Hello,

We rent out robot cells to factories, a few months at a time, and need 1,000 small six-axis industrial arms a year, each with a valve bank and a twin gripper. They change hands often, get knocked about and are repaired by people who did not build them.

The arm must reach 900 mm to the wrist centre and carry 8 kg, hand included, with the load's centre up to 100 mm from the centre of the tool flange. The first three axes should run at 250°/s or more, the wrist axes at 400°/s. We need 200° each way at the waist, 180° of forearm roll, 100° of wrist bend and 300° at the flange. If power fails, the arm must stay where it is. Hirers must be able to narrow the first three axes mechanically.

It stands on our steel table, fixed within a 240 mm square; the body may overhang at the rear, where the cables leave. Moved to another table, its foot must return within 0.2 mm. The shoulder may be 260 mm wide, and the whole unit, with hand and table fixing, 70 kg. Indoors, IP40.

The tool flange follows ISO 9409-1-31.5-4-M5. Our controller feeds 200 V three-phase, 24 V and 5 V through two cables, 15.8 mm across. Fifteen signal wires, Ethernet, a force-sensor line and two 6 mm air lines at 0.5 MPa must run from foot to forearm, with a pressure signal for each air line. Six double-acting air functions are switched on the arm; the hand uses two. It picks 0.2 kg parts from nests 122 mm apart and must open by 5 mm. Cables that pass the joints must be replaceable without soldering.

You build handling machinery; we understand that your milling machines take work up to 450 mm long and that two fitters assemble each arm.

Regards

**Design reasoning**

**What 8 kg at full stretch asks of each axis**

The worst static case is the arm held out level, with the load's centre 100 mm ahead of the flange. I set J2 100 mm ahead of J1, a main arm of 400 mm, a forearm of 400 mm that lies 30 mm above J3, and 83 mm from J5 to the flange. The wrist centre then reaches 100 + 400 + √(400² + 30²) = 901 mm.

About J2 the load gives 8 × 9.81 × 0.98 = 77 N m. The links, drives and valves add about 80 N m by estimate, so J2 holds some 160 N m. J3 holds about 65 N m. At J5 the load gives 78.5 N × 0.18 m = 14 N m, and J4 sees the same with the wrist bent square. J6 sees 78.5 × 0.1 = 8 N m when the load sits off to one side.

**Motors beside the joints, belts left, harness right**

A motor on J2's own axis would be simplest. It would start at the cheek's outer face, 78 mm from the middle, and with brake and encoder it is 126 mm long. That reaches 204 mm, where half of the allowed width is 130.  So each motor lies beside its joint and drives the gear through a toothed belt. The belts of J2 and J3 run on the left and the harness passes on the right. The shoulder is 234 mm wide over its covers.

J6's motor could sit in the wrist, but it is 92 mm long. That would move the flange from 83 to about 175 mm beyond J5, and the load would ask 78.5 × 0.275 = 22 N m of a drive that gives 19. Both wrist motors therefore lie crosswise in the forearm, one above the other. J6's belt turns a cross shaft on J5's line, and a pair of mitre gears turns the corner. The price is that the controller must turn J6's motor along whenever J5 moves.

**Torque against torque**

Every axis has a 200 V servo motor and a strain wave gear with its own cross roller bearing. I take a quarter off for belt and gear losses.

- J1: 3.18 N m × 122.5 × 0.75 = 292 N m, size 40. It only accelerates; the gear's peak is 675 N m.
- J2: 2.39 × 120 × 0.75 = 215 N m against 160, size 32.
- J3: 1.27 × 100 × 0.75 = 95 N m against 65, size 25.
- J4: 0.32 × 74.9 × 0.75 = 18 N m against 14, size 20.
- J5: 0.32 × 80 × 0.75 = 19 N m against 14, size 17.
- J6: 0.32 × 50 × 0.75 = 12 N m against 8, cup-type size 17.

J2's gear peaks at 395 N m. With about 12 kg m² at full stretch, (395 − 160) / 12 gives roughly 20 rad/s², before the motor's own inertia is counted.

J2, J3 and J5 are forks: the gear's bearing carries the link at one cheek and a thin ball bearing carries it at the other. That second bearing's inner ring floats axially, so the two do not fight.

**Castings that fit the milling machine**

At 1,000 a year, gravity dies with sand cores pay for themselves and give hollow links that a plain die could not release. The links are A356, heat treated to T6, with 1° of draft, a nominal wall of 6 mm and 1.5 to 3 mm of stock on most milled faces.

A one-piece main arm would measure 77 + 400 + 60 = 537 mm, too long for the machines. I split it at a waist, with four M8 bolts, a dowel and a diamond pin. The longer half is about 380 mm. J2's peak torque puts 395 / (2 × 0.096) = 2.1 kN on each bolt of a pair. The narrowest section above the seam is a tube about 103 mm across with a 6 mm wall. Its section modulus is near 42,000 mm³, so the stress is about 9 MPa.

The forearm is split too, because the sixteen screws that hold it to J4's gear are driven from inside. The short extension goes on first, and the forearm then closes its front.

**Covers, turned pieces and sheet**

The shell covers are ABS mouldings with 2.5 mm walls, and they seat on milled rims; flat lids are steel sheet. Shafts are C45, turned and ground at the bearing seats; those of J1 to J4 are also hardened where a seal runs. Pulleys are cut from toothed aluminium bar. Motor plates are laser-cut steel with slots, in which the belts are tensioned. Motors, gears, belts, bearings, valves, grippers and the rotary air coupling are bought.

**Getting cables and air past six joints**

Loops outside the arm would be the first thing that a hirer tears off. The harness runs inside: up through J1's hollow shaft, past J2 and J3 on the right, and through J4 in a sleeve of 22 mm bore. The bundle is 14.9 mm across and fills (14.9 / 22)² = 46 % of it.

Twist sets the free lengths between ties. J1 has 560 mm for 240°, or 429° a metre. J4 has 430 mm for 200°, or 465° a metre, and the screened cables bear 466. That leaves no reserve, so I treat the harness as a wear part. Its ends are plugs, rings and push-in fittings. Each 6 mm air line runs inside as two 4 mm hoses, which have 78 % of its bore area.

The valves weigh about 0.7 kg. On the forearm they would load J3, so they sit on the left of the main arm. Their twelve hoses do run outside, as one tied bundle 660 mm long, which stays exposed to knocks; it needs a tough sleeve before release, which isn't in the model yet. The joints twist it by up to 245° of the 330° that it bears. Another 300° from the flange would go far beyond that, so a rotary coupling takes four air passages across J6. The pressure switches and a junction box sit on a deck above the forearm.

**A hand for two nests**

Two grippers hang 122 mm apart under one plate. Each jaw moves 3 mm. At 34 N a jaw and a friction of 0.2, a part is held with 2 × 0.2 × 34 = 14 N. Accelerated at 20 m/s², it needs 0.2 × (9.8 + 20) = 6 N.

**Moving from table to table**

Each table has a steel plate, 212 mm square and milled to 25 mm within 0.05. Welding could easily shift it by more than 0.2 mm, so four M12 bolts hold it, their heads sunk under the foot. Its two foot pins are set within 0.03 mm from the table's datums and the bolts tightened; then two 10 mm holes are reamed through plate and table together, and pinned. The foot sits on the plate with four M12 bolts, a round pin and a diamond pin. Pins through reamed holes reset the zero of J1, J2, J3 and J5; J4 and J6 are set by two marks in line.

**Building and repairing it**

The fitters build motor units, shaft cartridges and the wrist on the bench. J1's gear goes under the shoulder, and both are lowered into the base. The moving links of J2, J3 and J5 slide between their cheeks and then sideways into a 1 mm recess, which holds the gear until it is bolted. The harness is threaded while the foot and back are open; covers, valves and hand come last.

**Check against the brief**

- Volume: dies, moulds and laser cutting suit 1,000 a year.
- Reach: met, 901 mm.
- Load: static torque is met on all axes. Acceleration and the tilting load on the gears' bearings are to be tested.
- Speed: at 6,000 rpm the motors give 294 to 360°/s on the first three axes and at least 450°/s on the wrist. Whether they hold that with 8 kg at full stretch is to be tested.
- Travel: met, with 240° at the waist, 200° of roll and 360° at the flange, against 200°, 180° and 300°. J5 could bend 135°, but this hand would strike the forearm, so it is held to 120°, against 100°.
- Power failure: every motor has a spring-applied brake; holding is to be tested.
- Narrowed travel: J1, J2 and J3 have threads for stop bolts, which come separately; how they bear a blow is to be tested. J1 has no fixed stop of its own, since it turns more than once; without a bolt only the controller ends its travel, a limit that the buyer has yet to confirm.
- Table fixing: met, 212 mm square of 240.
- Return within 0.2 mm: met at the pins, not shown at the foot's rear edge. Two plates, each set within 0.03 mm, differ by 0.06 mm; pin holes placed within 0.03 mm and 0.04 mm of relief on the diamond pin bring that to 0.13 mm. The edge lies 156 mm behind the pins, which are 168 mm apart, so opposite errors also turn the foot: 0.06 + (0.12 + 0.04) × 156 / 168 = 0.21 mm. The plates' foot pins must be set closer. In height two plates differ by 0.1 mm at most.
- Shoulder width: met, 234 mm of 260.
- Mass: 63 kg of 70 by estimate, to be weighed.
- IP40: to be tested.
- Tool flange: met in bolt circle, pilot, dowel and rim. A plain disc that takes the screws to J6's gear is 63 mm across, not the standard's 40, so a 40 mm rim stands 6 mm proud of it, with eight notches that leave those screws within reach. This makes the flange 3 mm longer and adds 78.5 × 0.003 = 0.2 N m on J4 and J5, which then hold 14.4 N m against 18 and 19.
- Controller cables: met, two glands of 16 mm bore for 15.8 mm.
- Signals and air to the forearm: all lines arrive, but the pressure switches take both air ports and the junction box takes the signal socket. Other users need a tee in the air tube and a port on the box. Its cable takes eight of the fifteen wires; the other seven need a splitter, not drawn yet. Air flow at 0.5 MPa is to be tested.
- Air functions: met, six valves, two functions to the hand. The valves' own air and signals come from outside the arm, on lines that must follow the waist; their slack is to be tested.
- Gripping: met, 6 mm of opening against 5 and 122 mm pitch.
- Cables without soldering: met for the harness through the joints. Its life is to be tested, above all at J4; if it falls short, J4 must be held to the 180° asked, or 419° a metre.
- Repair by others: motor plugs are labelled, and pins or marks reset the zeros; whether strangers manage it is to be tried.
- Shop limits: met, with no casting over 450 mm and bench-built units for two fitters.

design.py (build123d, millimetres) builds the pieces and their assembly, and ends with product, the parts list, where each made piece names the folder of its shop programs. Its other words: bodies: what moves as one, the first standing still; joins: how the copies of a body hold; joints: a tree, each at 0 in the pose drawn; couples: gears, screws, belts and cables; order: each copy with the way it comes from, and how far; show: about six seconds of the product at work; stands: false if it is held, hung or bolted down; mounted: what a wall, door or bench holds; part_of: the larger machine; carries: the load of its use; yearly: how many are made in a year; spec: the ratings, loads, sizes and flows of such a product; drives: what moves each axis; tools: tool points with their payload; harnesses: wires and cables with their ends, holds and runs, cut to length; tolerances: datums, sizes and fits that matter, by piece. Part 1 of 5:

FILE: design.py
"""Six-axis industrial arm, 900 mm reach, 8 kg payload, with valve bank and twin gripper.

Each link is drawn in its own frame, as it lies with the main arm upright and the forearm level:
the robot faces -x, its belts run on the left (-y) and its harness on the right (+y).
"""
import math
from collections import defaultdict
from dataclasses import dataclass, replace
from functools import cache

from build123d import *


# ---------------------------------------------------------------- axes
J2_AHEAD, J2_HEIGHT = 100, 472
MAIN_ARM, J4_RISE, FOREARM, FLANGE_REACH = 400, 30, 400, 83
POSE = {"J1": -90, "J2": -10, "J3": -34, "J4": 0, "J5": 64, "J6": 0}
# the controller keeps the ranges, and with this hand on it holds J5 to 120 each way; pads end J2 1.5 degrees past +65, and J3 2 degrees past +202.
# Base, arm hub and elbow are tapped for the stop bolts with which a user narrows J1 to J3, and which then meet the shoulder's lug,
# its left cheek's land and the J3 plate's noses
RANGE = {"J1": (-240, 240), "J2": (-158, 65), "J3": (-61, 202), "J4": (-200, 200), "J5": (-135, 135), "J6": (-360, 360)}
SPEED = {"J1": 294, "J2": 300, "J3": 360, "J4": 450, "J5": 450, "J6": 720}

# ---------------------------------------------------------------- shop sizes
DRAFT, STOCK, CAST_WALL = 1, 2, 6       # die draft in degrees, machining stock, wall
COVER_WALL, COVER_DRAFT, COVER_CORNER = 2.5, 1.5, 1.2
COVER_LIP = 0.8                         # blunts a rim that leans far over its seam
LEAD_IN, PAINT = 0.5, 0.06
PILOT_PLAY, SLIP = 0.07, 0.01           # play of a plain pilot, and of a hub or sliding bearing ring
PIN_PRESS, PIN_ZONE = 0.02, 0.03        # interference of a diamond pin's shank; position zone of the holes for dowels and pins
GEAR_PLAY = 0.01                        # of each pilot between a strain wave gear and its input bearings, H7/h6
CATCH, CATCH_PLAY = 1, 0.2              # the recess in a cheek that holds a circular spline until it is bolted
GAUGE_PIN, INDEX_MARK = 5, 2            # a pin through two reamed holes masters J1, J2, J3 and J5; two dots in line, J4 and J6
RING_PRESS, SLEEVE_PRESS, BEARING_PRESS = 0.07, 0.15, 0.01
DRILL_POINT = 140
PITCH = {3: 0.5, 4: 0.7, 5: 0.8, 6: 1, 8: 1.25, 10: 1.5, 12: 1.75}
CLEARANCE = {3: 3.4, 4: 4.5, 5: 5.5, 6: 6.6, 8: 9, 10: 11, 12: 13.5}

# ---------------------------------------------------------------- base
FOOT, FOOT_HIGH, FOOT_BOLTS, FOOT_SEAT = 200, 19, 160, 17
FOOT_DOWEL, FOOT_DOWEL_X, FOOT_DOWEL_Y = 8, -56, 84
PAD, PAD_T = 212, 25                                # the mounting plate under the foot
COLUMN_R, COLUMN_TOP = 93, 248
BOX_HALF, BOX_BACK, BOX_FLOOR, BOX_TOP = 91, 217, 5, 232
STEP_BACK, STEP_TOP = 115, 244.5
STRAP_X, STRAP_Z, STRAP_R, STRAP_Y = (-30, 50), 150, 14, 95
J1_DECK, J1_LEDGE, BOTTOM_RECESS = 203, 155, 6

# ---------------------------------------------------------------- shoulder
SKIRT_BOTTOM = 251
SHOULDER_LEAN, SHOULDER_SPAN, SHOULDER_R, SHOULDER_WAIST = 35, 150, 75, 63.5
SHOULDER_GAP, SHOULDER_SEAT, SHOULDER_RIM, SHOULDER_CROWN = 70, 78, 90, 117     # half widths
HUMP_SEAM = 56                          # the centre cover's seam, behind the cheeks' centre line
HUMP_LEDGE, HUMP_BACK, HUMP_HALF, HUMP_TOP = 277, 98, 68.5, 421                 # the hump overhangs the skirt from its ledge upward

# ---------------------------------------------------------------- main arm
BARREL_R, ARM_HALF, ARM_FRONT, ARM_BACK = 77, 68, -42, 81
SEAM_TILT, SEAM_CENTRE = 10, (19, 90)   # where the waist is bolted on the hub
ARM_LEAN, ARM_SPAN, ARM_R = 8, 155, 60
ARM_GAP, ARM_SEAT, ARM_RIM, ARM_CROWN = 64, 71, 82, 106.5                       # half widths
WAIST = [(-10, 76, 82, 6), (2, 66, 72, 6), (14, 61, 66, 4), (27, 54, 56, 2.6), (41, 51, 52, 2.1),
         (55, 55, 57, 2.3), (68, 64, 68, 3), (82, 78, 84, 3.6)]  # height over the seam, half depth, half width, fullness

# ---------------------------------------------------------------- elbow
ELBOW_HALF, ELBOW_FRONT, ELBOW_TOP, ELBOW_BOTTOM = 62, -96, 88, -62
ELBOW_COVER_R, ELBOW_SEAM_X, ELBOW_SEAM_TILT = 98, 42, 10
J4_SEAT, J4_WALL, J4_RIB = -70, -59, -35

# ---------------------------------------------------------------- forearm and wrist, from the wrist centre
FORK_R, FORK_GAP, FORK_SEAT, FORK_RIM, FORK_CROWN, FORK_BULGE = 47, 30, 35, 41, 53, 73
FOREARM_TOP, FOREARM_FLANGE, FOREARM_END, EXTENSION_END, EXTENSION_HALF = 52, 204, 212, 301, 57
WRIST_MOTOR_Z = 21.5
WRIST_R, WRIST_HALF, WRIST_FRONT = 44, 28.5, -41
NOSE_D, NOSE_BACK, NOSE_END, J6_SEAT = 67, -48.5, -73, -52
TOOL_FLANGE_D, TOOL_FLANGE_T = 63, 9
TOOL_RIM_D, TOOL_RIM_T, TOOL_SCREW_SEAT = 40, 6, 6.2    # the rim is notched for the screws to J6's gear, whose heads sit this deep
TOOL_PCD, TOOL_PILOT, TOOL_DOWEL = 31.5, 20, 5      # ISO 9409-1-31.5-4-M5


# ================================================================ planes, outlines and features
def sin(angle):
    return math.sin(math.radians(angle))


def cos(angle):
    return math.cos(math.radians(angle))


def tan(angle):
    return math.tan(math.radians(angle))


def polar(r, angle, about=(0, 0)):
    return about[0] + r * cos(angle), about[1] + r * sin(angle)


def bolt_circle(pcd, count, start=0):
    return [polar(pcd / 2, start + 360 * k / count) for k in range(count)]


def grid(xs, ys):
    return [(x, y) for x in xs for y in ys]


def both(value):
    return -value, value


def mirrored(corners):
    """An outline that is symmetric about its x axis, from its lower half."""
    return [*corners, *((x, -y, *rest) for x, y, *rest in reversed(corners) if y)]


def level(z, out=1):
    return Plane((0, 0, z), (1, 0, 0), (0, 0, out))


def side(y, out=None):
    return Plane((0, y, 0), (1, 0, 0), (0, out or math.copysign(1, y), 0))


def across(x, out=1, z=0):
    return Plane((x, 0, z), (0, out, 0), (out, 0, 0))


def on(plane, x=0, y=0, z=0, turn=0, flip=False):
    """The plane moved within itself, turned about its normal, and perhaps turned over."""
    return Plane(plane.from_local_coords((x, y, z)), plane.x_dir * cos(turn) + plane.y_dir * sin(turn), -plane.z_dir if flip else plane.z_dir)


def radial(plane, r, angle, z):
    """A plane that looks outward from the given plane's axis."""
    return Plane(plane.from_local_coords((*polar(r, angle), z)), plane.z_dir, plane.x_dir * cos(angle) + plane.y_dir * sin(angle))


def face_through(stretches):
    """A face bounded by points and three-point arcs, with straight lines between them."""
    with BuildSketch() as sketch:
        with BuildLine():
            for this, following in zip(stretches, stretches[1:] + stretches[:1]):
                if len(this) == 3:
                    ThreePointArc(*this)
                if (Vector(this[-1]) - Vector(following[0])).length > 1e-6:
                    Line(this[-1], following[0])
        make_face()
    return sketch.sketch.face()


def outline(corners, inset=0):
    """A polygon of corners (x, y) or (x, y, radius), drawn smaller all round by inset."""
    points = [Vector(*c[:2]) for c in corners]
    if sum(a.cross(b).Z for a, b in zip(points, points[1:] + points[:1])) < 0:
        return outline(corners[::-1], inset)
    stretches = []
    for k, corner in enumerate(corners):
        a, b = (points[k] - points[k - 1]).normalized(), (points[(k + 1) % len(points)] - points[k]).normalized()
        turn = math.atan2(a.cross(b).Z, a.dot(b))
        point = points[k] + Vector(-a.Y - b.Y, a.X + b.X) * (inset / (1 + a.dot(b)))
        if len(corner) == 2:
            stretches.append([point])
            continue
        r = max(corner[2] - inset * math.copysign(1, turn), 0.5) if inset else corner[2]
        leg = r * abs(math.tan(turn / 2))
        stretches.append([point - a * leg, point + (b - a).normalized() * (math.hypot(r, leg) - r), point + b * leg])
    return face_through(stretches)


def rectangle(x0, x1, y0, y1, r=0):
    return outline([(x, y, r) if r else (x, y) for x, y in ((x0, y0), (x1, y0), (x1, y1), (x0, y1))])


def disc(d, at=(0, 0)):
    return Face(Wire.make_circle(d / 2, Plane((*at, 0))))


def wrap(circles, inset=0):
    """The outline of a band laid anticlockwise round circles (x, y, r); it runs inside those whose r is negative."""
    normals = [math.degrees(math.atan2(b[1] - a[1], b[0] - a[0]) - math.acos((a[2] - b[2]) / math.dist(a[:2], b[:2])))
               for a, b in zip(circles, circles[1:] + circles[:1])]
    arcs = []
    for k, (x, y, r) in enumerate(circles):
        sweep = (normals[k] - normals[k - 1]) % 360 - (360 if r < 0 else 0)
        arcs.append([polar(r - inset, normals[k - 1] + sweep * share, (x, y)) for share in (0, 0.5, 1)])
    return face_through(arcs)


def prism(plane, face, z0, z1, taper=0):
    with BuildPart() as part:
        extrude(plane.offset(z0) * face, z1 - z0, taper=taper)
    return part.part


def rod(plane, d, z0, z1, at=(0, 0), taper=0):
    return prism(plane, disc(d, at), z0, z1, taper)


def spun(plane, profile):
    """A profile of (radius, height) corners revolved about the plane's normal."""
    with BuildPart() as part:
        revolve(Plane.XZ * outline(profile), Axis.Z)
    return plane * part.part


def drafted(face, half, edge=0):
    """A side outline drawn to both sides of the die's parting at y = 0, with its outer edges rounded."""
    with BuildPart() as part:
        extrude(Plane.XZ * face, half, taper=DRAFT)
        if edge:
            fillet(part.faces().sort_by(Axis.Y)[0].edges(), edge)
        mirror(about=Plane.XZ)
    return part.part


def sharp_edges(part):
    """The edges at which two faces meet at an angle."""
    faces = defaultdict(list)
    for face in part.faces():
        for edge in face.edges():
            faces[edge].append(face)
    return [e for e, pair in faces.items() if len(pair) == 2 and pair[0].normal_at(e @ 0.5).get_angle(pair[1].normal_at(e @ 0.5)) > 20]


def oval(a, b, fullness):
    """A closed curve between an ellipse (fullness 2) and a rectangle."""
    radii = [(k, (abs(cos(k)) ** fullness + abs(sin(k)) ** fullness) ** (-1 / fullness)) for k in range(45, 405, 15)]
    return Face(Wire([Edge.make_spline([Vector(a * r * cos(k), b * r * sin(k)) for k, r in radii], periodic=True, parameters=list(range(len(radii) + 1)))]))


@dataclass
class Milled:
    """A face, seat or window: all within the region is taken away, from the plane up to height."""
    name: str
    plane: Plane
    region: Face
    height: float
    cutter: float = 20

    def solids(self):
        return [prism(self.plane, self.region, 0, self.height)]


@dataclass
class Bored:
    """A flat-bottomed round pocket below the plane; a fit is H7 with a lead-in. cored: the hole that is there before."""
    name: str
    plane: Plane
    d: float
    depth: float
    fit: bool = False
    cored: float = 0
    points: tuple = ((0, 0),)

    def solids(self):
        r = self.d / 2
        mouth = [(r, -LEAD_IN), (r + LEAD_IN, 0)] if self.fit else [(r, 0)]
        return [spun(on(self.plane, *p), [(0, -self.depth), (r, -self.depth), *mouth, (0, 0)]) for p in self.points]


@dataclass
class BackFaced:
    """A round seat on the far side of a wall, at the plane, cut through the wall's bore. lead_in: an O-ring enters the bore from that side."""
    name: str
    plane: Plane
    d: float
    bore: float
    width: float = 4
    lead_in: bool = False

    def solids(self):
        mouth = [rod(self.plane, self.bore + 2 * LEAD_IN, 0, 2 * LEAD_IN, taper=45)] if self.lead_in else []
        return [rod(self.plane, self.d, -self.width, 0), *mouth]


@dataclass
class Drilled:
    name: str
    plane: Plane
    points: list
    d: float
    depth: float
    reamed: bool = False

    @property
    def drill(self):
        return self.d, self.depth

    def solids(self):
        d, depth = self.drill
        step = [(d / 2, -self.depth), (self.d / 2, -self.depth)] if d < self.d else []
        hole = spun(Plane.XY, [(0, -depth - d / 2 / tan(DRILL_POINT / 2)), (d / 2, -depth), *step, (self.d / 2, 0), (0, 0)])
        return [on(self.plane, *p) * hole for p in self.points]


class Tapped(Drilled):
    """Coarse threads of the given depth, drilled two pitches deeper."""

    @property
    def drill(self):
        return self.d - PITCH[self.d], self.depth + 2 * PITCH[self.d]


def machine(cuts):
    """Takes the machined features out of the part that is being built."""
    if cuts:
        add([solid for cut in cuts for solid in cut.solids()], mode=Mode.SUBTRACT)


def casting(skin, cores, cuts):
    with BuildPart() as part:
        add(skin)
        for core in cores:
            add(core, mode=Mode.SUBTRACT)
        machine(cuts)
    return part.part


# ================================================================ the drives' sizes
@dataclass(frozen=True)
class Motor:
    """AC servo motor: flange face at z = 0, shaft up, brake and encoder behind the stator, sockets toward +x."""
    watts: int
    torque: float
    square: float
    pcd: float
    pilot: float
    screw: int
    ear: float
    shaft: float
    shaft_length: float
    stator: float
    brake: float
    encoder: float
    grams: int
    leads: bool = False                 # flying leads that leave toward the back, in place of sockets

    @property
    def bolts(self):
        return bolt_circle(self.pcd, 4, 45)

    @property
    def power_socket(self):
        return radial(Plane.XY, self.square / 2 + 1, 0, 9 - self.stator)

    @property
    def encoder_socket(self):
        return radial(Plane.XY, self.square / 2 + 1, 0, -self.stator - self.brake - 7)

    @property
    def power_lead(self):
        return on(level(3 - self.stator, -1), self.square / 2 + 2)

    @property
    def encoder_lead(self):
        return on(level(-self.stator - self.brake - self.encoder - 1, -1), *polar(20, 255))


LEAD_OUTLET = 3.5                       # how far the outlet of a flying lead stands out
MOTOR_1000 = Motor(1000, 3.18, square=80, pcd=90, pilot=70, screw=5, ear=7, shaft=19, shaft_length=35, stator=84, brake=30, encoder=24, grams=3400)
MOTOR_750 = replace(MOTOR_1000, watts=750, torque=2.39, stator=72, grams=2900)
MOTOR_400 = Motor(400, 1.27, square=60, pcd=70, pilot=50, screw=4, ear=6, shaft=14, shaft_length=30, stator=64, brake=28, encoder=22, grams=1500, leads=True)
MOTOR_100 = Motor(100, 0.32, square=40, pcd=46, pilot=30, screw=3, ear=5, shaft=8, shaft_length=25, stator=52, brake=22, encoder=18, grams=600)


@dataclass(frozen=True)
class Reducer:
    """Hat-type strain wave gear with cross roller bearing: the circular spline's face at z = 0, the flexspline's at -length."""
    size: int
    ratio: int
    od: float
    spline: float
    length: float
    ring: float
    teeth_d: float
    pilot: float
    outer_pcd: float
    inner_pcd: float
    inner_count: int
    screw: int
    cam: float
    bore: float
    set_screw: int
    grams: int
    clock: float = 0

    @property
    def outer_bolts(self):
        return bolt_circle(self.outer_pcd, 12, self.clock)

    @property
    def inner_bolts(self):
        return bolt_circle(self.inner_pcd, self.inner_count)

    @property
    def o_ring(self):
        return self.spline + 3

    @property
    def hub_z(self):
        return -CAM_DEPTH - self.cam - HUB_LENGTH / 2


CAM_DEPTH, HUB_LENGTH, HUB_WALL, CORD = 4, 7, 6, 1.5
SIZE_40 = Reducer(40, 80, od=170, spline=135, length=51, ring=30, teeth_d=102, pilot=108, outer_pcd=158, inner_pcd=122, inner_count=16, screw=6, cam=18, bore=52, set_screw=4, grams=5100)
SIZE_32 = Reducer(32, 80, od=142, spline=110, length=42, ring=22, teeth_d=82, pilot=88, outer_pcd=132, inner_pcd=100, inner_count=16, screw=5, cam=15, bore=19, set_screw=4, grams=2940)
SIZE_25 = Reducer(25, 80, od=110, spline=85, length=34, ring=18.5, teeth_d=64, pilot=68, outer_pcd=102, inner_pcd=77, inner_count=16, screw=4, cam=12, bore=15, set_screw=4, grams=1310, clock=7.5)
SIZE_20 = Reducer(20, 50, od=90, spline=70, length=29, ring=14, teeth_d=52, pilot=55, outer_pcd=84, inner_pcd=62, inner_count=16, screw=3, cam=10, bore=32, set_screw=3, grams=810)
SIZE_17 = Reducer(17, 80, od=80, spline=59, length=18.5, ring=11, teeth_d=43, pilot=46, outer_pcd=74, inner_pcd=52, inner_count=12, screw=3, cam=6, bore=8, set_screw=3, grams=420)
# the cup-type unit of J6: its mounting face at z = 0, its output face at -CUP_LENGTH
CUP_OD, CUP_HOUSING, CUP_LENGTH, CUP_OUTPUT, CUP_RATIO = 62, 17.5, 22, 48, 50
CUP_BOLTS = [polar(27.5, angle + turn) for turn in (90, 270) for angle in (-45, -15, 15, 45)]
CUP_OUTPUT_BOLTS = bolt_circle(41, 8, 22.5)

BEARING = {"688": (8, 16, 5), "F688": (8, 16, 5), "6901": (12, 24, 6), "6902": (15, 28, 7), "6903": (17, 30, 7),
           "6806": (30, 42, 7), "6810": (50, 65, 7), "6812": (60, 78, 10), "6816": (80, 100, 10)}     # bore, outside, width
# the press fit alone holds a support bearing's outer ring, also when the casting is warm: these seats are JS7 on so much less than the ring,
# which makes them P7 on J2 and J3 and about N7 on J5; bearings of these sizes have C3 clearance for it
SUPPORT_PRESS = {"6816": 0.04, "6812": 0.035, "6806": 0.025}
RING_SHARE, RACE_SHARE = 0.325, 0.07    # of a bearing's section in each ring; of outside less bore in the raceway's depth
BEARING_RIM = (18, 1.1)                 # the flange of an F688: diameter, width
FLAT, SEAL_LAND = 0.6, 0.1              # a seal's land is h11, so that the bearing passes over it freely
SEALS = {"J1": (50, 62, 5), "J2": (17, 26, 5), "J3": (15, 24, 4), "J4": (30, 37, 4)}                    # shaft, outside, width
# On J1 to J3 the bearing on the belt side takes the gear's thrust both ways, 339, 248 and 143 N at peak torque: its inner ring is pressed
# between a collar and a snap ring, and its outer ring stands NIP proud of its seat, more than its width's tolerance, and is clamped there
NIP, BOND = 0.15, 0.03                  # BOND: the play of a ring that is set in retaining compound
SNAP_RINGS = {50: (48.8, 1.5, 2.3), 17: (16.4, 1.2, 1.75), 15: (14.4, 1.2, 1.75)}                       # type SW, by shaft: groove, thickness, radial width
# a wave washer preloads each shaft's floating bearing; that of J4 also outweighs its gear's thrust at peak torque, 84 N
WAVE_WASHER = 0.8
WAVES = {"6810": (4, 3.5, 0.5, 3.2, 100), "6902": (3, 3.5, 0.3, 1.9, 50), "6901": (3, 3.5, 0.25, 1.7, 40),
         "6806": (3, 3.5, 0.6, 1.8, 95), "688": (3, 2, 0.2, 1.4, 25)}                                   # waves, width, thickness, free height, N


@dataclass(frozen=True)
class Belt:
    """An AT5 or AT3 belt stage; the motor's pulley has MOTOR_TEETH."""
    pitch: int
    width: float
    teeth: int
    driven: int

    def outside(self, teeth):
        return round(teeth * self.pitch / math.pi - {5: 1.22, 3: 0.41}[self.pitch], 2)

    @property
    def ratio(self):
        return self.driven / MOTOR_TEETH

    @property
    def centres(self):
        straight = self.pitch * (self.teeth - (self.driven + MOTOR_TEETH) / 2) / 4
        return straight + math.sqrt(straight ** 2 - (self.pitch * (self.driven - MOTOR_TEETH) / math.pi) ** 2 / 8)


MOTOR_TEETH = 32
J1_BELT, J2_BELT, J3_BELT = Belt(5, 16, 100, 49), Belt(5, 16, 100, 48), Belt(5, 10, 98, 40)
J4_BELT, WRIST_BELT = Belt(3, 6, 70, 47), Belt(3, 6, 132, 32)


def shoulder_cheek(y):
    """A plane on J2 that looks outward, with x along the cheek toward the motor."""
    return Plane((-J2_AHEAD, y, J2_HEIGHT), (sin(SHOULDER_LEAN), 0, -cos(SHOULDER_LEAN)), (0, 1 if y > 0 else -1, 0))


def arm_cheek(y):
    """The same on J3."""
    return Plane((0, y, MAIN_ARM), (sin(ARM_LEAN), 0, -cos(ARM_LEAN)), (0, 1 if y > 0 else -1, 0))


@dataclass(frozen=True)
class Mount:
    """A motor on its slotted plate. The plate's x runs along the belt, away from the joint; the motor is turned on it."""
    motor: Motor
    thick: float
    slots: tuple
    screw: int
    turn: float = 0

    def shape(self, inset=0):
        lobes = [(*polar(self.motor.pcd / 2, self.turn + a), self.motor.square / 2 - self.motor.pcd / 2 * cos(45)) for a in range(45, 360, 90)]
        lobes += [(x, y, 1.2 * self.screw + SLOT_TRAVEL) for x, y in self.slots]
        lobes.sort(key=lambda c: math.atan2(c[1], c[0]))
        reach = lambda c, a: c[0] * cos(a) + c[1] * sin(a) + c[2]
        outermost = {max(lobes, key=lambda c: reach(c, a + 0.5)) for a in range(360)}
        return wrap([c for c in lobes if c in outermost], inset)

    def window(self, play=2.5):
        half = self.motor.square / 2 + play
        return Rot(0, 0, self.turn) * rectangle(-half, half, -half, half, 6)


SLOT_TRAVEL = 1.5
J1_MOUNT = Mount(MOTOR_1000, 5, tuple(grid((0, 28), both(55))), 5, turn=90)
J2_MOUNT = Mount(MOTOR_750, 5, tuple(polar(52, a - SHOULDER_LEAN) for a in (-90, 0, 90)), 5, turn=90 - SHOULDER_LEAN)
J3_MOUNT = Mount(MOTOR_400, 4, (polar(41, -105), polar(41, -30), polar(41, 60)), 4, turn=-30)
J4_MOUNT = Mount(MOTOR_100, 3, ((-8, 30), (14, 30), (30, 4)), 4, turn=180)
WRIST_MOUNT = Mount(MOTOR_100, 3, ((-31, 4), (31, -9), (31, 9)), 4)

# each reducer's plane (z toward its pulley, but on J4 away from it) and each motor's, in the frame of the link that carries the motor
J1_AXIS, J2_AXIS, J3_AXIS = level(J1_DECK, -1), shoulder_cheek(-SHOULDER_GAP), arm_cheek(-ARM_GAP)
J5_AXIS, J6_AXIS = side(FORK_GAP), across(J6_SEAT)
J4_AXIS = across(J4_SEAT - SIZE_20.length, -1, J4_RISE)     # its circular spline is the output, and looks forward
J4_MOTOR_Y = 4
WRIST_MOTOR_X = math.sqrt(WRIST_BELT.centres ** 2 - WRIST_MOTOR_Z ** 2)
J1_MOTOR = on(level(J1_LEDGE), J1_BELT.centres)
J2_MOTOR = on(shoulder_cheek(-SHOULDER_SEAT), J2_BELT.centres)
J3_MOTOR = on(arm_cheek(-ARM_SEAT), J3_BELT.centres)
J4_MOTOR = Plane((J4_RIB + J4_MOUNT.thick, J4_MOTOR_Y, J4_RISE - math.sqrt(J4_BELT.centres ** 2 - J4_MOTOR_Y ** 2)), (0, 0, -1), (-1, 0, 0))
J5_MOTOR = on(side(FORK_SEAT), WRIST_MOTOR_X, -WRIST_MOTOR_Z)
J6_MOTOR = on(side(-FORK_SEAT), WRIST_MOTOR_X, -WRIST_MOTOR_Z)

# harness brackets: the foot's two screws lie along x, the leg stands at y = TIE_LEG
TIE_SCREWS, TIE_LEG, TIE_WIDTH, TIE_SHEET, SHORT_TIE, LONG_TIE = grid(both(6), [0]), 9, 24, 2.5, 24, 44
TIE_SEAT = rectangle(-15, 15, -9, 14.5, 7.5)
GYRO_BOARD, GYRO_HOLES = (50, 26), grid(both(20.5), [0])
BATTERY_BOARD, BATTERY_HOLES = (76, 32), grid(both(33), [0])
BOARD_T, SPACER = 1.6, 5


def tie_seat(plane, deep=STOCK, thread=10):
    return [Milled("bracket seat", plane, TIE_SEAT, deep, 14), Tapped("bracket screws", plane, TIE_SCREWS, 4, thread)]


# ================================================================ base
FOOT_HOLES = grid(both(FOOT_BOLTS / 2), both(FOOT_BOLTS / 2))
BOTTOM_SCREWS = bolt_circle(150, 4)
SEAL_FLANGE_SCREWS, SEAL_FLANGE_PILOT, DECK_T = bolt_circle(96, 4, 45), 84, 10
BASE_COVER_SCREWS = [*grid((126, 207), both(80)), (123, 0), (207, 0)]
SERVICE_SCREWS = grid([104], both(58)) + grid([84], both(78))
PANEL_SCREWS = grid(both(81), (16, 84, 151, 219)) + grid([0], (16, 219))
STRAP = [(x, STRAP_Z, STRAP_R) for x in STRAP_X]
FOOT_DOWELS = grid([FOOT_DOWEL_X], both(FOOT_DOWEL_Y))
J1_STOP_HOLES = grid([86], both(58))
J1_GAUGE_R, J1_GAUGE_ANGLE = 101, 50                                # the holes line up at J1 = -130
BASE_TIE = on(level(BOTTOM_RECESS + 7, -1), *polar(72, -60), turn=30)   # in a pocket at the rim of the open foot
EARTH_PAD, EARTH_SCREWS = across(196), grid([-67], (44, 58, 72))    # bare seats for the arm's, the supply's and the plate's earth


def bolt_recess(grow=0):
    """The niche on each side of the box, which lets a key reach the rear foot bolts."""
    with BuildPart() as part:
        add(prism(level(0), outline([(10, 62), (96, 62, 12), (130, 102), (10, 102)], -grow), -10, 160))
        add(prism(across(0), outline([(50, -10), (110, -10), (110, 155), (50, 75)], -grow), 0, 150), mode=Mode.INTERSECT)
        mirror(about=Plane.XZ)
    return part.part


@cache
def base_skin():
    half, back = FOOT / 2, BOX_BACK + STOCK + 1
    box = [(15, BOX_FLOOR), (back, BOX_FLOOR), (back, BOX_TOP + 3), (STEP_BACK + STOCK, BOX_TOP + 3), (STEP_BACK + STOCK, STEP_TOP + 3), (15, STEP_TOP + 3)]
    corners = mirrored([(-half - 4, 22 - half), (6 - half, 6 - half, 14), (22 - half, -half - 4), (half - 22, -half - 4), (half - 6, 6 - half, 14), (half + 4, 22 - half)])
    with BuildPart() as part:
        add(drafted(outline(box), BOX_HALF))
        add(bolt_recess(), mode=Mode.SUBTRACT)
        fillet([e for e in part.edges() if abs(e.center().Y) > BOX_HALF - 0.01 and e.center().X > 20], 4)
        add(spun(level(0), [(0, 10), (93, 10), (93, 17), (89, 22, 8), (COLUMN_R, 175), (COLUMN_R, 240), (0, 240)]))
        add(rod(level(0), 2 * COLUMN_R, 240, 260) & drafted(rectangle(-100, 100, 200, COLUMN_TOP + 3), 95))
        add(drafted(rectangle(-half - 1, half + 1, -3, FOOT_HIGH + 1), half) & prism(level(0), outline(corners), -5, 25))
        for hand in (-1, 1):
            add(prism(side(hand * STRAP_Y), wrap([(x, -hand * z, r + 0.5) for x, z, r in STRAP]), -18, 1, taper=2))
    return part.part


@cache
def base_cores():
    inner, deck = BOX_HALF - CAST_WALL, J1_DECK - DECK_T - 1
    with BuildPart() as core:
        add(prism(Plane.XZ, rectangle(40, BOX_BACK - 8, BOX_FLOOR + 7, BOX_TOP - 8, 4), -inner, inner))
        add(prism(level(0), rectangle(98, 110, -46, 46, 5), 200, 265))
        add(bolt_recess(CAST_WALL), mode=Mode.SUBTRACT)
        add(rod(level(0), 2 * COLUMN_R, deck, 260), mode=Mode.SUBTRACT)
        for hand in (-1, 1):
            add(prism(level(0), rectangle(137, 188, hand * 48, hand * 95, 5), J1_LEDGE - 9, J1_LEDGE + 1.5), mode=Mode.SUBTRACT)
        add(spun(level(0), [(0, -25), (68, -25), (68, 14), (83, 16, 4), (86, deck, 4), (SEAL_FLANGE_PILOT / 2 - STOCK, deck), (SEAL_FLANGE_PILOT / 2 - STOCK, J1_DECK + 1.5),
                            (65, J1_DECK + 1.5), (66, J1_DECK + 3), (86.5, J1_DECK + 3, 3), (86.5, 275), (0, 275)]))
        add(prism(BASE_TIE, rectangle(-18, 18, -15, 5, 3), -8, 1.5), mode=Mode.SUBTRACT)
        add(prism(EARTH_PAD, rectangle(-95, -60, 37, 79, 5), -8, 1.5), mode=Mode.SUBTRACT)
        for x, hand in grid(STRAP_X, (-1, 1)):
            add(rod(side(hand * STRAP_Y), 18, -22, 0, (x, -hand * STRAP_Z)), mode=Mode.SUBTRACT)
        add(prism(level(0), rectangle(130, 200, -72, 72, 6), 200, 260))
        add(prism(across(0), rectangle(-75, 75, 21, 211, 6), 200, 245))
    return [core.part]


BASE_CUTS = [
    Milled("mounting face", level(0, -1), rectangle(-140, 140, -140, 140), 3.5, 63),
    Bored("bottom cover recess", level(0, -1), 163, BOTTOM_RECESS, cored=134),
    Tapped("bottom cover screws", level(BOTTOM_RECESS, -1), BOTTOM_SCREWS, 4, 11),
    Drilled("foot bolts", level(0, -1), FOOT_HOLES, CLEARANCE[12], FOOT_HIGH + 2),
    Drilled("foot dowels", level(0, -1), FOOT_DOWELS, FOOT_DOWEL, FOOT_HIGH + 3, reamed=True),
    *tie_seat(BASE_TIE, 8),
    Milled("column top", level(COLUMN_TOP), rectangle(-130, 130, -130, 130), 3.5, 63),
    Milled("step", level(STEP_TOP), outline(mirrored([(8, -112, 9), (140, -112, 9), (140, 0)])).cut(disc(2 * COLUMN_R + 1)).face(), 3.5, 16),
    Milled("box top", level(BOX_TOP), rectangle(STEP_BACK, 260, -130, 130), 16, 63),
    Bored("circular spline pilot", level(J1_DECK + 3), SIZE_40.spline + GEAR_PLAY, 3, True, 78),
    Bored("seal flange bore", level(J1_DECK), SEAL_FLANGE_PILOT, DECK_T + 2, True, 78),
    BackFaced("deck underside", level(J1_DECK - DECK_T), 136, SEAL_FLANGE_PILOT, lead_in=True),
    Drilled("circular spline bolts", level(J1_DECK), SIZE_40.inner_bolts, CLEARANCE[6], DECK_T + 1),
    Tapped("seal flange screws", level(J1_DECK), SEAL_FLANGE_SCREWS, 4, DECK_T + 2),
    *(Milled("motor ledge", level(J1_LEDGE), rectangle(131, 199, hand * 40, hand * 71, 8.5), STOCK, 16) for hand in (-1, 1)),
    Tapped("motor plate screws", J1_MOTOR, J1_MOUNT.slots, 5, 11),
    Tapped("base cover screws", level(BOX_TOP), BASE_COVER_SCREWS, 4, 10),
    Tapped("service cover screws", level(STEP_TOP), SERVICE_SCREWS, 4, 8),
    Tapped("adjustable stop", level(STEP_TOP), J1_STOP_HOLES, 10, 15),
    Drilled("J1 gauge hole", level(STEP_TOP), [polar(J1_GAUGE_R, J1_GAUGE_ANGLE)], GAUGE_PIN, 8, reamed=True),
    *(Tapped("J1 zero marks", radial(Plane.XY, COLUMN_R, angle, COLUMN_TOP - 8), [(0, 0)], 4, 3.5) for angle in (167, 180, 193)),
    Milled("back face", across(BOX_BACK), rectangle(-130, 130, -35, 275), 3.5, 63),
    Tapped("connector plate screws", across(BOX_BACK), PANEL_SCREWS, 4, 10),
    Bored("earth seats", EARTH_PAD.offset(STOCK), 12, STOCK, points=EARTH_SCREWS),
    Tapped("earth screws", EARTH_PAD, EARTH_SCREWS, 4, 10),
    *(cut for hand in (-1, 1) for cut in (
        Milled("strap pad", side(hand * STRAP_Y), rectangle(-60, 80, -hand * (STRAP_Z - 18), -hand * (STRAP_Z + 18), 11), 1.5),
        Tapped("strap bolts", side(hand * STRAP_Y), grid(STRAP_X, [-hand * STRAP_Z]), 8, 15),
        *(Milled("foot bolt seat", side(hand * 67.5), rectangle(end * 63, end * (107 if end < 0 else 99), -hand * FOOT_SEAT, -hand * (FOOT_SEAT + 12), 5.5), 33, 10) for end in (-1, 1)))),
]


@cache
def make_base():
    return casting(base_skin(), base_cores(), BASE_CUTS)


# ================================================================ shoulder
SHOULDER_SCREWS = grid((0, SHOULDER_SPAN), both(SHOULDER_R - 6))
HUMP = Plane(shoulder_cheek(0).from_local_coords((SHOULDER_SPAN, HUMP_SEAM, 0)), shoulder_cheek(0).x_dir, shoulder_cheek(0).y_dir)
HUMP_FRONT = -50                        # the centre cover's upper end, along its seam
HUMP_SCREWS = [*grid([-41], both(56)), *grid([62], both(59)), (98, 0)]
J2_SIDE_SCREWS, J3_SIDE_SCREWS = bolt_circle(100, 6, 30), bolt_circle(78, 6, 30)
SHOULDER_TIES = [on(shoulder_cheek(SHOULDER_SEAT), 98, 19, turn=180), Plane((19, SHOULDER_SEAT, 314), (0, 0, -1), (0, 1, 0))]
CHEEK_EDGE = on(HUMP, -SHOULDER_SPAN, -75, SHOULDER_R - HUMP_SEAM)  # the left cheek's back edge, beside J2
EQUIPMENT_PAD, EQUIPMENT_SCREWS = on(side(-66.5), 59, 296), grid([0], both(5))
J2_GAUGE_R = 62                                                     # under the right cover
SHOULDER_GYRO = on(shoulder_cheek(SHOULDER_SEAT), 92, -36)


def peanut(r, waist):
    """The outline of the shoulder's cheeks."""
    return wrap([(0, 0, r), (SHOULDER_SPAN / 2, -waist - 70, -70), (SHOULDER_SPAN, 0, r), (SHOULDER_SPAN / 2, waist + 70, -70)])


def hump(inset=0):
    """The faceted back of the shoulder, between the cheeks."""
    plan = mirrored([(-60, -HUMP_HALF), (72, -HUMP_HALF, 8), (HUMP_BACK - 1, -37, 8), (HUMP_BACK, 0, 60)])
    profile = [(-60, 255), (110, 255), (110, 332), (62, 396, 70), (24, HUMP_TOP, 40), (-60, HUMP_TOP)]
    with BuildPart() as part:
        add(prism(level(0), outline(plan, inset), HUMP_LEDGE - 2, 430, taper=COVER_DRAFT))
        add(prism(Plane.XZ, outline(profile, inset), -80, 80), mode=Mode.INTERSECT)
        fillet([e for e in sharp_edges(part.part) if min(v.Z for v in e.vertices()) > 345 and max(v.X for v in e.vertices()) > -40], 4 - inset)
    return part.part


def cheek_pocket(plane, face, depth, screws, boss):
    """The hollow under a side cover, with a boss for each of the cover's screws."""
    with BuildPart() as part:
        add(prism(on(plane, flip=True), face, -STOCK - 1, depth, taper=2))
        fillet(part.faces().sort_by(Axis(plane.origin, plane.z_dir))[0].edges(), 2)
        for point in screws:
            add(rod(plane, boss, -depth - 1, STOCK + 2, point, taper=2), mode=Mode.SUBTRACT)
    return part.part


@cache
def shoulder_skin():
    grow = SHOULDER_RIM * tan(DRAFT)
    with BuildPart() as part:
        add(drafted(Pos(-J2_AHEAD, J2_HEIGHT) * Rot(0, 0, SHOULDER_LEAN - 90) * peanut(SHOULDER_R + grow, SHOULDER_WAIST + grow), SHOULDER_RIM + 1.5))
        skirt = rod(level(0), 2 * COLUMN_R, 240, 345) & drafted(outline([(-100, SKIRT_BOTTOM - 3), (100, SKIRT_BOTTOM - 3), (100, HUMP_LEDGE + 4), (52, HUMP_LEDGE + 4, 4), (44, 342), (-100, 342)]), 95)
        add(skirt & prism(across(0), outline([(-98, 230), (98, 230), (98, 255), (70, 345), (-70, 345), (-98, 255)]), -110, 110))
        add(hump() & prism(HUMP, rectangle(-20, 150, -90, 90), -80, STOCK) & drafted(rectangle(-70, 110, HUMP_LEDGE, 430), 80))
        add(drafted(outline([(-107, SKIRT_BOTTOM - 2), (-85, SKIRT_BOTTOM - 2), (-85, 305), (-107, 267, 4)]), 20, 1.5))
        add(prism(J2_AXIS, outline([(4, 60), (60, 60), (54, SHOULDER_R, 2), (4, SHOULDER_R - 0.5)]), 0.5, SHOULDER_RIM - SHOULDER_GAP - 1, taper=2))
        for hand in (-1, 1):
            add(cheek_pocket(shoulder_cheek(hand * SHOULDER_RIM), peanut(SHOULDER_R - CAST_WALL, SHOULDER_WAIST - CAST_WALL),
                             SHOULDER_RIM - SHOULDER_SEAT - 1, SHOULDER_SCREWS, 11), mode=Mode.SUBTRACT)
    return part.part


@cache
def shoulder_cores():
    middle, inner = shoulder_cheek(0), SHOULDER_GAP + 0.5
    with BuildPart() as fork:
        add(prism(middle, outline(mirrored([(-100, -100), (103, -100), (85, 0, 60)])), -inner, inner))
        add(prism(middle, rectangle(60, 205, HUMP_SEAM + STOCK, 100), -inner, inner))
        add(rod(middle, SIZE_32.spline + 8, SHOULDER_GAP - CATCH, inner + 1), mode=Mode.SUBTRACT)
        add(rod(middle, SIZE_32.pilot - 2 * STOCK, -100, 100))
    with BuildPart() as room:
        add(prism(middle, wrap([(SHOULDER_SPAN, 0, SHOULDER_R - 7), (110, 45, 10), (103, 0, 10), (112, -48, 10)]), -inner, inner))
        floor = spun(level(0), [(0, 271), (38, 271), (42, 262), (69, 262), (72, 272), (86, 272), (86, 350), (0, 350)])
        add(floor & prism(level(0), outline(mirrored([(-90, -inner), (36, -inner, 6), (46, -59, 6), (57, -59, 6), (80, -30, 10)])), 250, 345) & prism(Plane.XZ, outline([(-90, 250), (90, 250), (90, 346), (-76, 346), (-90, 325)]), -80, 80))
        add(prism(level(0), outline(mirrored([(20, -59), (70, -59, 6), (HUMP_BACK - CAST_WALL - 1, -34, 6)])), HUMP_LEDGE + CAST_WALL + 1, 345))
        add(prism(HUMP, rectangle(-100, 150, -90, 90), -7, 80), mode=Mode.SUBTRACT)
        add(prism(HUMP, outline(mirrored([(-34, -52, 6), (60, -52, 10), (93, -24, 10)])), -20, STOCK))
        add(rod(level(0), 37, 225, 280))
        add(rod(level(0), 61, 225, 260))
        add(prism(J2_MOTOR, J2_MOUNT.window(), -12, 20))
        add(prism(Plane.XZ, rectangle(-46, 12, 290, 372, 14), -SHOULDER_SEAT - 20, 12 - SHOULDER_SEAT))
    return [fork.part, room.part]


J1_SEAT = J1_DECK + SIZE_40.length
J1_SLEEVE_D, J1_COLLAR_D, COLLAR_T = 42, 46, 4
SHOULDER_CUTS = [
    Milled("underside", level(SKIRT_BOTTOM, -1), rectangle(-145, 130, -130, 130), 3.5, 63),
    Bored("J1 flexspline pilot", level(SKIRT_BOTTOM, -1), SIZE_40.od + GEAR_PLAY, J1_SEAT - SKIRT_BOTTOM, True, 60),
    Bored("J1 upper bearing seat", level(J1_SEAT, -1), BEARING["6810"][1] + SLIP, 8 + WAVE_WASHER, True, 36),
    Bored("J1 sleeve seat", level(J1_SEAT + 8 + WAVE_WASHER, -1), J1_COLLAR_D, COLLAR_T, True, 36),
    Bored("J1 sleeve passage", level(J1_SEAT + 8 + WAVE_WASHER + COLLAR_T, -1), J1_SLEEVE_D, 5, cored=36),
    Tapped("J1 flexspline bolts", level(J1_SEAT, -1), SIZE_40.outer_bolts, 6, 12),
    Drilled("J1 gauge hole", level(SKIRT_BOTTOM, -1), [(-J1_GAUGE_R, 0)], GAUGE_PIN, 32, reamed=True),
    *(cut for hand in (-1, 1) for cut in (
        Milled("cover rim", shoulder_cheek(hand * SHOULDER_RIM), wrap([(0, 0, 79), (SHOULDER_SPAN, 0, 76.5)]), 4, 20),
        Tapped("cover screws", shoulder_cheek(hand * SHOULDER_RIM), SHOULDER_SCREWS, 4, 9),
        Bored("flange seat", shoulder_cheek(hand * (SHOULDER_SEAT + STOCK)), 114, STOCK, cored=82),
        Bored("J2 bore", shoulder_cheek(hand * SHOULDER_SEAT), SIZE_32.pilot, 10.5, True, 82))),
    BackFaced("circular spline seat", J2_AXIS, SIZE_32.spline + CATCH_PLAY, SIZE_32.pilot),
    Drilled("circular spline bolts", shoulder_cheek(-SHOULDER_SEAT), SIZE_32.inner_bolts, CLEARANCE[5], 9),
    Milled("motor plate seat", J2_MOTOR, J2_MOUNT.shape(-2), STOCK, 16),
    Tapped("motor plate screws", J2_MOTOR, J2_MOUNT.slots, 5, 10),
    Tapped("side plate screws", shoulder_cheek(SHOULDER_SEAT), J2_SIDE_SCREWS, 5, 10),
    Drilled("J2 gauge hole", side(SHOULDER_SEAT + STOCK), [(-J2_AHEAD, -J2_HEIGHT - J2_GAUGE_R)], GAUGE_PIN, 12, reamed=True),
    *(cut for plane in SHOULDER_TIES for cut in tie_seat(plane)),
    Bored("gyro board seats", SHOULDER_GYRO.offset(STOCK), 11, STOCK, points=GYRO_HOLES),
    Tapped("gyro board screws", SHOULDER_GYRO, GYRO_HOLES, 3, 9),
    Milled("centre cover seat", HUMP, rectangle(-80, 135, -SHOULDER_GAP + 0.2, SHOULDER_GAP - 0.2, 11), STOCK + 0.5),
    Tapped("centre cover screws", HUMP, HUMP_SCREWS, 4, 9),
    Milled("equipment pad", EQUIPMENT_PAD, rectangle(-5.5, 5.5, -10.5, 10.5, 5), 11, 8),
    Tapped("equipment screws", EQUIPMENT_PAD, EQUIPMENT_SCREWS, 3, 4),
    Bored("blanking screw seat", CHEEK_EDGE.offset(0.5), 8, 1),
    Tapped("blanking screw", CHEEK_EDGE.offset(-0.5), [(0, 0)], 4, 9.5),
    Tapped("cable clip screws", CHEEK_EDGE.offset(0.5), grid((SHOULDER_SPAN - 9, SHOULDER_SPAN + 1), [0]), 3, 6),
]


@cache
def make_shoulder():
    return casting(shoulder_skin(), shoulder_cores(), SHOULDER_CUTS)


# ================================================================ main arm: hub and waisted fork
SEAM = Plane((SEAM_CENTRE[0], 0, SEAM_CENTRE[1]), (cos(SEAM_TILT), 0, -sin(SEAM_TILT)), (sin(SEAM_TILT), 0, cos(SEAM_TILT)))
SEAM_BOLTS, SEAM_DOWELS, SEAM_FLANGE = grid(both(48), both(55)), grid([0], both(52)), 9
J2_WEB = SIZE_32.length - SHOULDER_GAP
STOP_HOLE = (68, 60)                    # for a stop bolt that is sold separately
BUMPER = Plane((ARM_BACK - 3, -54, 62), (0, 1, 0), (1, 0, 0))


def seam_z(x, above=0):
    return SEAM_CENTRE[1] + above - (x - SEAM_CENTRE[0]) * tan(SEAM_TILT)


@cache
def arm_hub_skin():
    return drafted(wrap([(0, 0, BARREL_R + 0.5), (ARM_BACK - 4, seam_z(ARM_BACK - 4), 4), (ARM_FRONT + 4, seam_z(ARM_FRONT + 4), 4)]), ARM_HALF, 2)


@cache
def arm_hub_cores():
    with BuildPart() as cup:
        add(rod(Plane.XZ, SIZE_32.od - 2 * STOCK, 1.5 - J2_WEB, ARM_HALF + 25))
    with BuildPart() as room:
        add(prism(Plane.XZ, wrap([(0, 0, BARREL_R - CAST_WALL), (66, seam_z(66, -19), 7), (-30, seam_z(-30, -19), 7)]), 7 - ARM_HALF, -J2_WEB - 15))
        add(rod(side(ARM_HALF), 112, -15, 0), mode=Mode.SUBTRACT)
        add(rod(side(ARM_HALF), 94, -20, 25))
        add(prism(SEAM, rectangle(-40, 40, -45, 42, 14), -25, 25) - rod(Plane.XZ, SIZE_32.od + 14, -J2_WEB - 15, ARM_HALF))
        add(prism(Plane.XZ, wrap([(68, 46, 5), (67, 66, 6), (45, 70, 6)]), 0, 45))
    return [cup.part, room.part]


ARM_HUB_CUTS = [
    Bored("reducer bore", side(-ARM_HALF), SIZE_32.od + GEAR_PLAY, ARM_HALF + J2_WEB, True),
    Bored("input bearing seat", side(J2_WEB), BEARING["6902"][1] + SLIP, 8 + WAVE_WASHER, True),
    Tapped("flexspline bolts", side(J2_WEB), SIZE_32.outer_bolts, 5, 11),
    Bored("stop bolt seat", side(-ARM_HALF), 17, 1.5, points=[STOP_HOLE]),
    Tapped("adjustable stop", side(1.5 - ARM_HALF), [STOP_HOLE], 8, 10),
    Bored("support bearing seat", side(ARM_HALF), BEARING["6816"][1] - SUPPORT_PRESS["6816"], 11, True, 92),
    Drilled("J2 gauge hole", side(ARM_HALF), [(0, -J2_GAUGE_R)], GAUGE_PIN, 9, reamed=True),
    Milled("bumper seat", BUMPER, rectangle(-30, 13, -14, 40, 5.5), 4, 10),
    Milled("waist face", SEAM, rectangle(-100, 100, -105, 105), 5, 63),
    Tapped("waist bolts", SEAM, SEAM_BOLTS, 8, 14),
    Drilled("waist dowels", SEAM, SEAM_DOWELS, 5, 7, reamed=True),
]


@cache
def make_arm_hub():
    return casting(arm_hub_skin(), arm_hub_cores(), ARM_HUB_CUTS)


ARM_SCREWS = grid((0, 146), both(ARM_R - 6))
J3_CENTRE = arm_cheek(0).from_local_coords((ARM_SPAN, 0, 0))
STOP_ARC, STOP_ARC_R, STOP_ARC_Y = (-155, -82), 67.5, 70
STOP_NOSE, STOP_T = 7.5, 3              # degrees by which the plate's noses pass the lug's ends; its thickness over the lug
STOP_TRACK = (16, 3.5)                  # the groove inside the left cheek, in which a stop bolt's head passes
STOP_SCREWS = [polar(STOP_ARC_R, angle) for angle in (-150, -140, -87)]
ARM_TIE = on(arm_cheek(ARM_SEAT), 177, -30.5)                       # beside the right cheek's window
ARM_WINDOW = [(130, -24, 6), (203, -24, 6), (206, 10, 20), (186, 40, 20), (130, 40, 14)]
J3_GAUGE_R = 51                         # under the right cover
VALVE_STUDS, VALVE_STUD_Y = (14, 87), 74.5
ARM_EDGE = Plane(arm_cheek(-VALVE_STUD_Y).from_local_coords((0, ARM_R - 0.5, 0)), arm_cheek(0).x_dir, arm_cheek(0).y_dir)


def banana(r, hand=-1):
    """The outline of the main arm's cheeks, hollow in front."""
    ends, hollow = [(0, 0, r), (ARM_SPAN, 0, r)], (ARM_SPAN / 2, hand * (r - 4 + 300), -300)
    return wrap([ends[0], hollow, ends[1]] if hand < 0 else [*ends, hollow])


def stop_arc(inner, outer, past=0):
    a, b = STOP_ARC[0] - past, STOP_ARC[1] + past
    return face_through([[polar(outer, t) for t in (a, (a + b) / 2, b)], [polar(inner, t) for t in (b, (a + b) / 2, a)]])


def stop_seat(r, half):
    a, b = STOP_ARC[0] - 5, STOP_ARC[1] + 5
    return face_through([[polar(r + half, t) for t in (a, (a + b) / 2, b)], [polar(half, b + t, polar(r, b)) for t in (0, 90, 180)],
                         [polar(r - half, t) for t in (b, (a + b) / 2, a)], [polar(half, a + t, polar(r, a)) for t in (180, 270, 360)]])


def waist(inset=0, rows=WAIST):
    with BuildPart() as part:
        loft([Plane(SEAM.origin + Vector(0, 0, h), SEAM.x_dir, SEAM.z_dir) * oval(a - inset, b - inset, n) for h, a, b, n in rows])
    return part.part


def elbow_swung(angle):
    return Pos(0, 0, MAIN_ARM) * Rot(0, angle, 0)


CROTCH = ELBOW_TOP + 7                  # the floor between the cheeks, from J3 with the elbow swung right back
CROTCH_BUMPER = Plane(elbow_swung(RANGE["J3"][1]) * on(level(CROTCH, -1), ELBOW_FRONT + 12).location)

@cache
def main_arm_skin():
    block = [(ARM_FRONT, seam_z(ARM_FRONT, -3)), (ARM_BACK, seam_z(ARM_BACK, -3)), (ARM_BACK + 3, 178), (ARM_BACK + 3, 238), (60, 262), (-28, 262), (ARM_FRONT, 235)]
    with BuildPart() as part:
        add(drafted(outline(block), ARM_HALF, 2))
        add(prism(SEAM, rectangle(-90, 90, -90, 90), -6, 79) - waist(), mode=Mode.SUBTRACT)
        add(drafted(Pos(0, MAIN_ARM) * Rot(0, 0, ARM_LEAN - 90) * banana(ARM_R + ARM_RIM * tan(DRAFT)), ARM_RIM + 1.5))
        add(prism(arm_cheek(-ARM_GAP), stop_arc(ARM_R - 3, STOP_ARC_R + 7), 0.5, STOP_ARC_Y - ARM_GAP + 1, taper=2))
        for hand in (-1, 1):
            add(cheek_pocket(arm_cheek(hand * ARM_RIM), banana(ARM_R - CAST_WALL, -hand), ARM_RIM - ARM_SEAT - 1, ARM_SCREWS, 11), mode=Mode.SUBTRACT)
        rib = spun(arm_cheek(-ARM_SEAT), [(STOP_ARC_R - 20, 0), (STOP_ARC_R + 20, 0), (STOP_ARC_R + 13, 4), (STOP_ARC_R - 13, 4)])
        add(rib & prism(arm_cheek(-ARM_SEAT), rectangle(20, 100, -55, 55), -1, 5))      # it keeps the wall's thickness over the stop bolt's groove
    return part.part


@cache
def main_arm_cores():
    middle, inner, (x, _, z) = arm_cheek(0), ARM_GAP + 0.5, J3_CENTRE
    with BuildPart() as fork:
        add(prism(Plane.XZ, outline([(-100, 238), (110, 228), (110, 490), (-100, 490)]), -inner, inner))
        add(prism(Plane.XZ, wrap([(x, z, 53), (ARM_FRONT - 2, 228, 3), (ARM_BACK + 3, 224, 3)]), -70, 70), mode=Mode.SUBTRACT)
        add(elbow_swung(RANGE["J3"][1]) * prism(across(0), outline([(-58, 40), (58, 40), (58, 70), (37, CROTCH, 20), (-37, CROTCH, 20), (-58, 70)]), -150, -20))
        add(elbow_swung(RANGE["J3"][0]) * (rod(across(0, z=J4_RISE), 152, -190, -70) & prism(across(0), rectangle(-60, 60, -60, 0), -190, -70)))
        add(rod(middle, SIZE_25.spline + 8, ARM_GAP - CATCH, inner + 1), mode=Mode.SUBTRACT)
        add(rod(middle, SIZE_25.pilot - 2 * STOCK, -95, 95))
        width, depth = STOP_TRACK
        add(J3_AXIS * ring(2 * STOP_ARC_R - width, 2 * STOP_ARC_R + width, 0, depth) - prism(J3_AXIS, stop_arc(ARM_R - 5, STOP_ARC_R + 10, 0.2), -1, depth + 1))
    with BuildPart() as room:
        add(waist(rows=[(-25, 40, 40, 2), (0, 41, 41, 2), (20, 47, 49, 2.2), (45, 45, 46, 2.1), (68, 50, 53, 2.5), (88, 53, 58, 4), (100, 53, 58, 4)]))
        add(prism(Plane.XZ, outline([(-35.5, seam_z(-35, 92), 6), (76, seam_z(76, 92), 6), (76, 230, 10), (62, 256, 10), (x, 262), (-35.5, 236, 10)]), -61.5, 61.5))
        add(prism(J3_MOTOR, J3_MOUNT.window(), -ARM_SEAT - 62.5, 20))
        add(prism(on(J3_MOTOR, turn=J3_MOUNT.turn), rectangle(0, MOTOR_400.square / 2 + LEAD_OUTLET + 1.5, -9, 9, 2), -15, 20))
        add(prism(arm_cheek(ARM_SEAT), outline(ARM_WINDOW), -14, 20))
    return [fork.part, room.part]


MAIN_ARM_CUTS = [
    *(cut for hand in (-1, 1) for cut in (
        Milled("cover rim", arm_cheek(hand * ARM_RIM), rectangle(-100, ARM_SPAN + 100, -68, 68), 2, 63),
        Tapped("cover screws", arm_cheek(hand * ARM_RIM), ARM_SCREWS, 4, 9),
        Bored("flange seat", arm_cheek(hand * (ARM_SEAT + STOCK)), 90, STOCK, cored=62),
        Bored("J3 bore", arm_cheek(hand * ARM_SEAT), SIZE_25.pilot, 9.5, True, 62),
        *(Milled("waist bolt pocket", Plane(SEAM.from_local_coords((0, hand * 46, 0)), SEAM.x_dir, (0, hand, 0)),
                 rectangle(end * 36, end * 72, -hand * SEAM_FLANGE, -hand * (SEAM_FLANGE + 32), 4.5), 23, 8) for end in (-1, 1)))),
    BackFaced("circular spline seat", J3_AXIS, SIZE_25.spline + CATCH_PLAY, SIZE_25.pilot),
    Drilled("circular spline bolts", arm_cheek(-ARM_SEAT), SIZE_25.inner_bolts, CLEARANCE[4], 8),
    Milled("motor plate seat", J3_MOTOR, J3_MOUNT.shape(-2), STOCK, 12),
    Tapped("motor plate screws", J3_MOTOR, J3_MOUNT.slots, 4, 11),
    Milled("stop plate seat", arm_cheek(-STOP_ARC_Y), stop_seat(ARM_R + 11, 10), 1.5, 12),
    Tapped("stop plate screws", arm_cheek(-STOP_ARC_Y), STOP_SCREWS, 4, 7),
    Tapped("side plate screws", arm_cheek(ARM_SEAT), J3_SIDE_SCREWS, 4, 8),
    Drilled("J3 gauge hole", side(ARM_SEAT + STOCK), [(0, J3_GAUGE_R - MAIN_ARM)], GAUGE_PIN, 11, reamed=True),
    *tie_seat(ARM_TIE, thread=11.5),
    Milled("waist face", on(SEAM, flip=True), rectangle(-100, 100, -105, 105), 4, 63),
    Drilled("waist bolts", on(SEAM, flip=True), SEAM_BOLTS, CLEARANCE[8], SEAM_FLANGE + 1),
    Drilled("waist dowels", on(SEAM, flip=True), SEAM_DOWELS, 5, 7, reamed=True),
    Bored("valve bracket seats", ARM_EDGE.offset(1.5), 16, 1.5, points=grid(VALVE_STUDS, [0])),
    Tapped("valve bracket screws", ARM_EDGE, grid(VALVE_STUDS, [0]), 5, 8),
]


@cache
def make_main_arm():
    return casting(main_arm_skin(), main_arm_cores(), MAIN_ARM_CUTS)


# ================================================================ elbow housing
ELBOW_SEAM = Plane((ELBOW_SEAM_X, 0, ELBOW_TOP), (sin(ELBOW_SEAM_TILT), 0, -cos(ELBOW_SEAM_TILT)), (cos(ELBOW_SEAM_TILT), 0, sin(ELBOW_SEAM_TILT)))
ELBOW_SCREWS = grid([19], both(43)) + grid([136], both(51))
ELBOW_GYRO = on(ELBOW_SEAM, 40, -19, turn=90)
LID, LID_Z, LID_SCREWS, LAMP_X = (-58, 26, -30, 30), ELBOW_TOP + 0.5, grid((-52, -16, 20), both(25)), 8
J3_WEB = SIZE_25.length - ARM_GAP
ELBOW_TIE = on(ELBOW_SEAM, 43.5, 19, turn=-90)
# a low-head M8 bolt (DIN 7984) in the first hole ends J3 at -55, one in the second at +105
J3_STOP_HOLES = [polar(STOP_ARC_R, angle) for angle in (55, -46)]
J4_BELT_ROOM = 51                       # the J3 web is hollowed between two bolts, 2.3 clear of the J4 belt's back
J4_REAR_SEAL, J4_REAR_BOSS = 13.5, 15   # behind the gear's seat: the floor of the seal's bore, and the wall's back
J4_PORTS = [Plane((J4_SEAT, y, J4_RISE + 24), (0, 1, 0), (1, 0, 1)).offset(22) for y in both(9)]    # grease in and out, under the service cover


def elbow_section(half=ELBOW_HALF, top=ELBOW_TOP + 6, bottom=ELBOW_BOTTOM - 9, inset=0):
    return outline([(-half, bottom, 4), (half, bottom, 4), (half, 60, 14), (half - 0.9 * (top - 60), top, 8), (0.9 * (top - 60) - half, top, 8), (-half, 60, 14)], inset)


@cache
def elbow_skin():
    front, back = ELBOW_FRONT - 2.5, ELBOW_SEAM_X + 2.5
    profile = [(front, -29), (-72, -30, 8), (-40, ELBOW_BOTTOM, 60), (back + (ELBOW_TOP - ELBOW_BOTTOM) * tan(ELBOW_SEAM_TILT), ELBOW_BOTTOM), (back, ELBOW_TOP), (front, ELBOW_TOP)]
    with BuildPart() as part:
        add(drafted(outline(profile), ELBOW_HALF + 2))
        add(prism(across(0), elbow_section(), -110, 110), mode=Mode.INTERSECT)
        for hand in (-1, 1):
            add(prism(level(0), outline([(J4_SEAT + 13, hand * (ELBOW_HALF + 2)), (ELBOW_FRONT - 13, hand * (ELBOW_HALF - 6)), (-110, hand * 70)]), -70, 100), mode=Mode.SUBTRACT)
            add(prism(Plane((ELBOW_FRONT, hand * 48, -18), (0, 1, hand), (-0.9, hand, -1)), rectangle(-50, 50, -50, 50), 0, 30), mode=Mode.SUBTRACT)
        add(drafted(rectangle(LID[0] - 1, LID[1] + 1, ELBOW_TOP - 4, LID_Z + STOCK), LID[3] + 1))
    return part.part
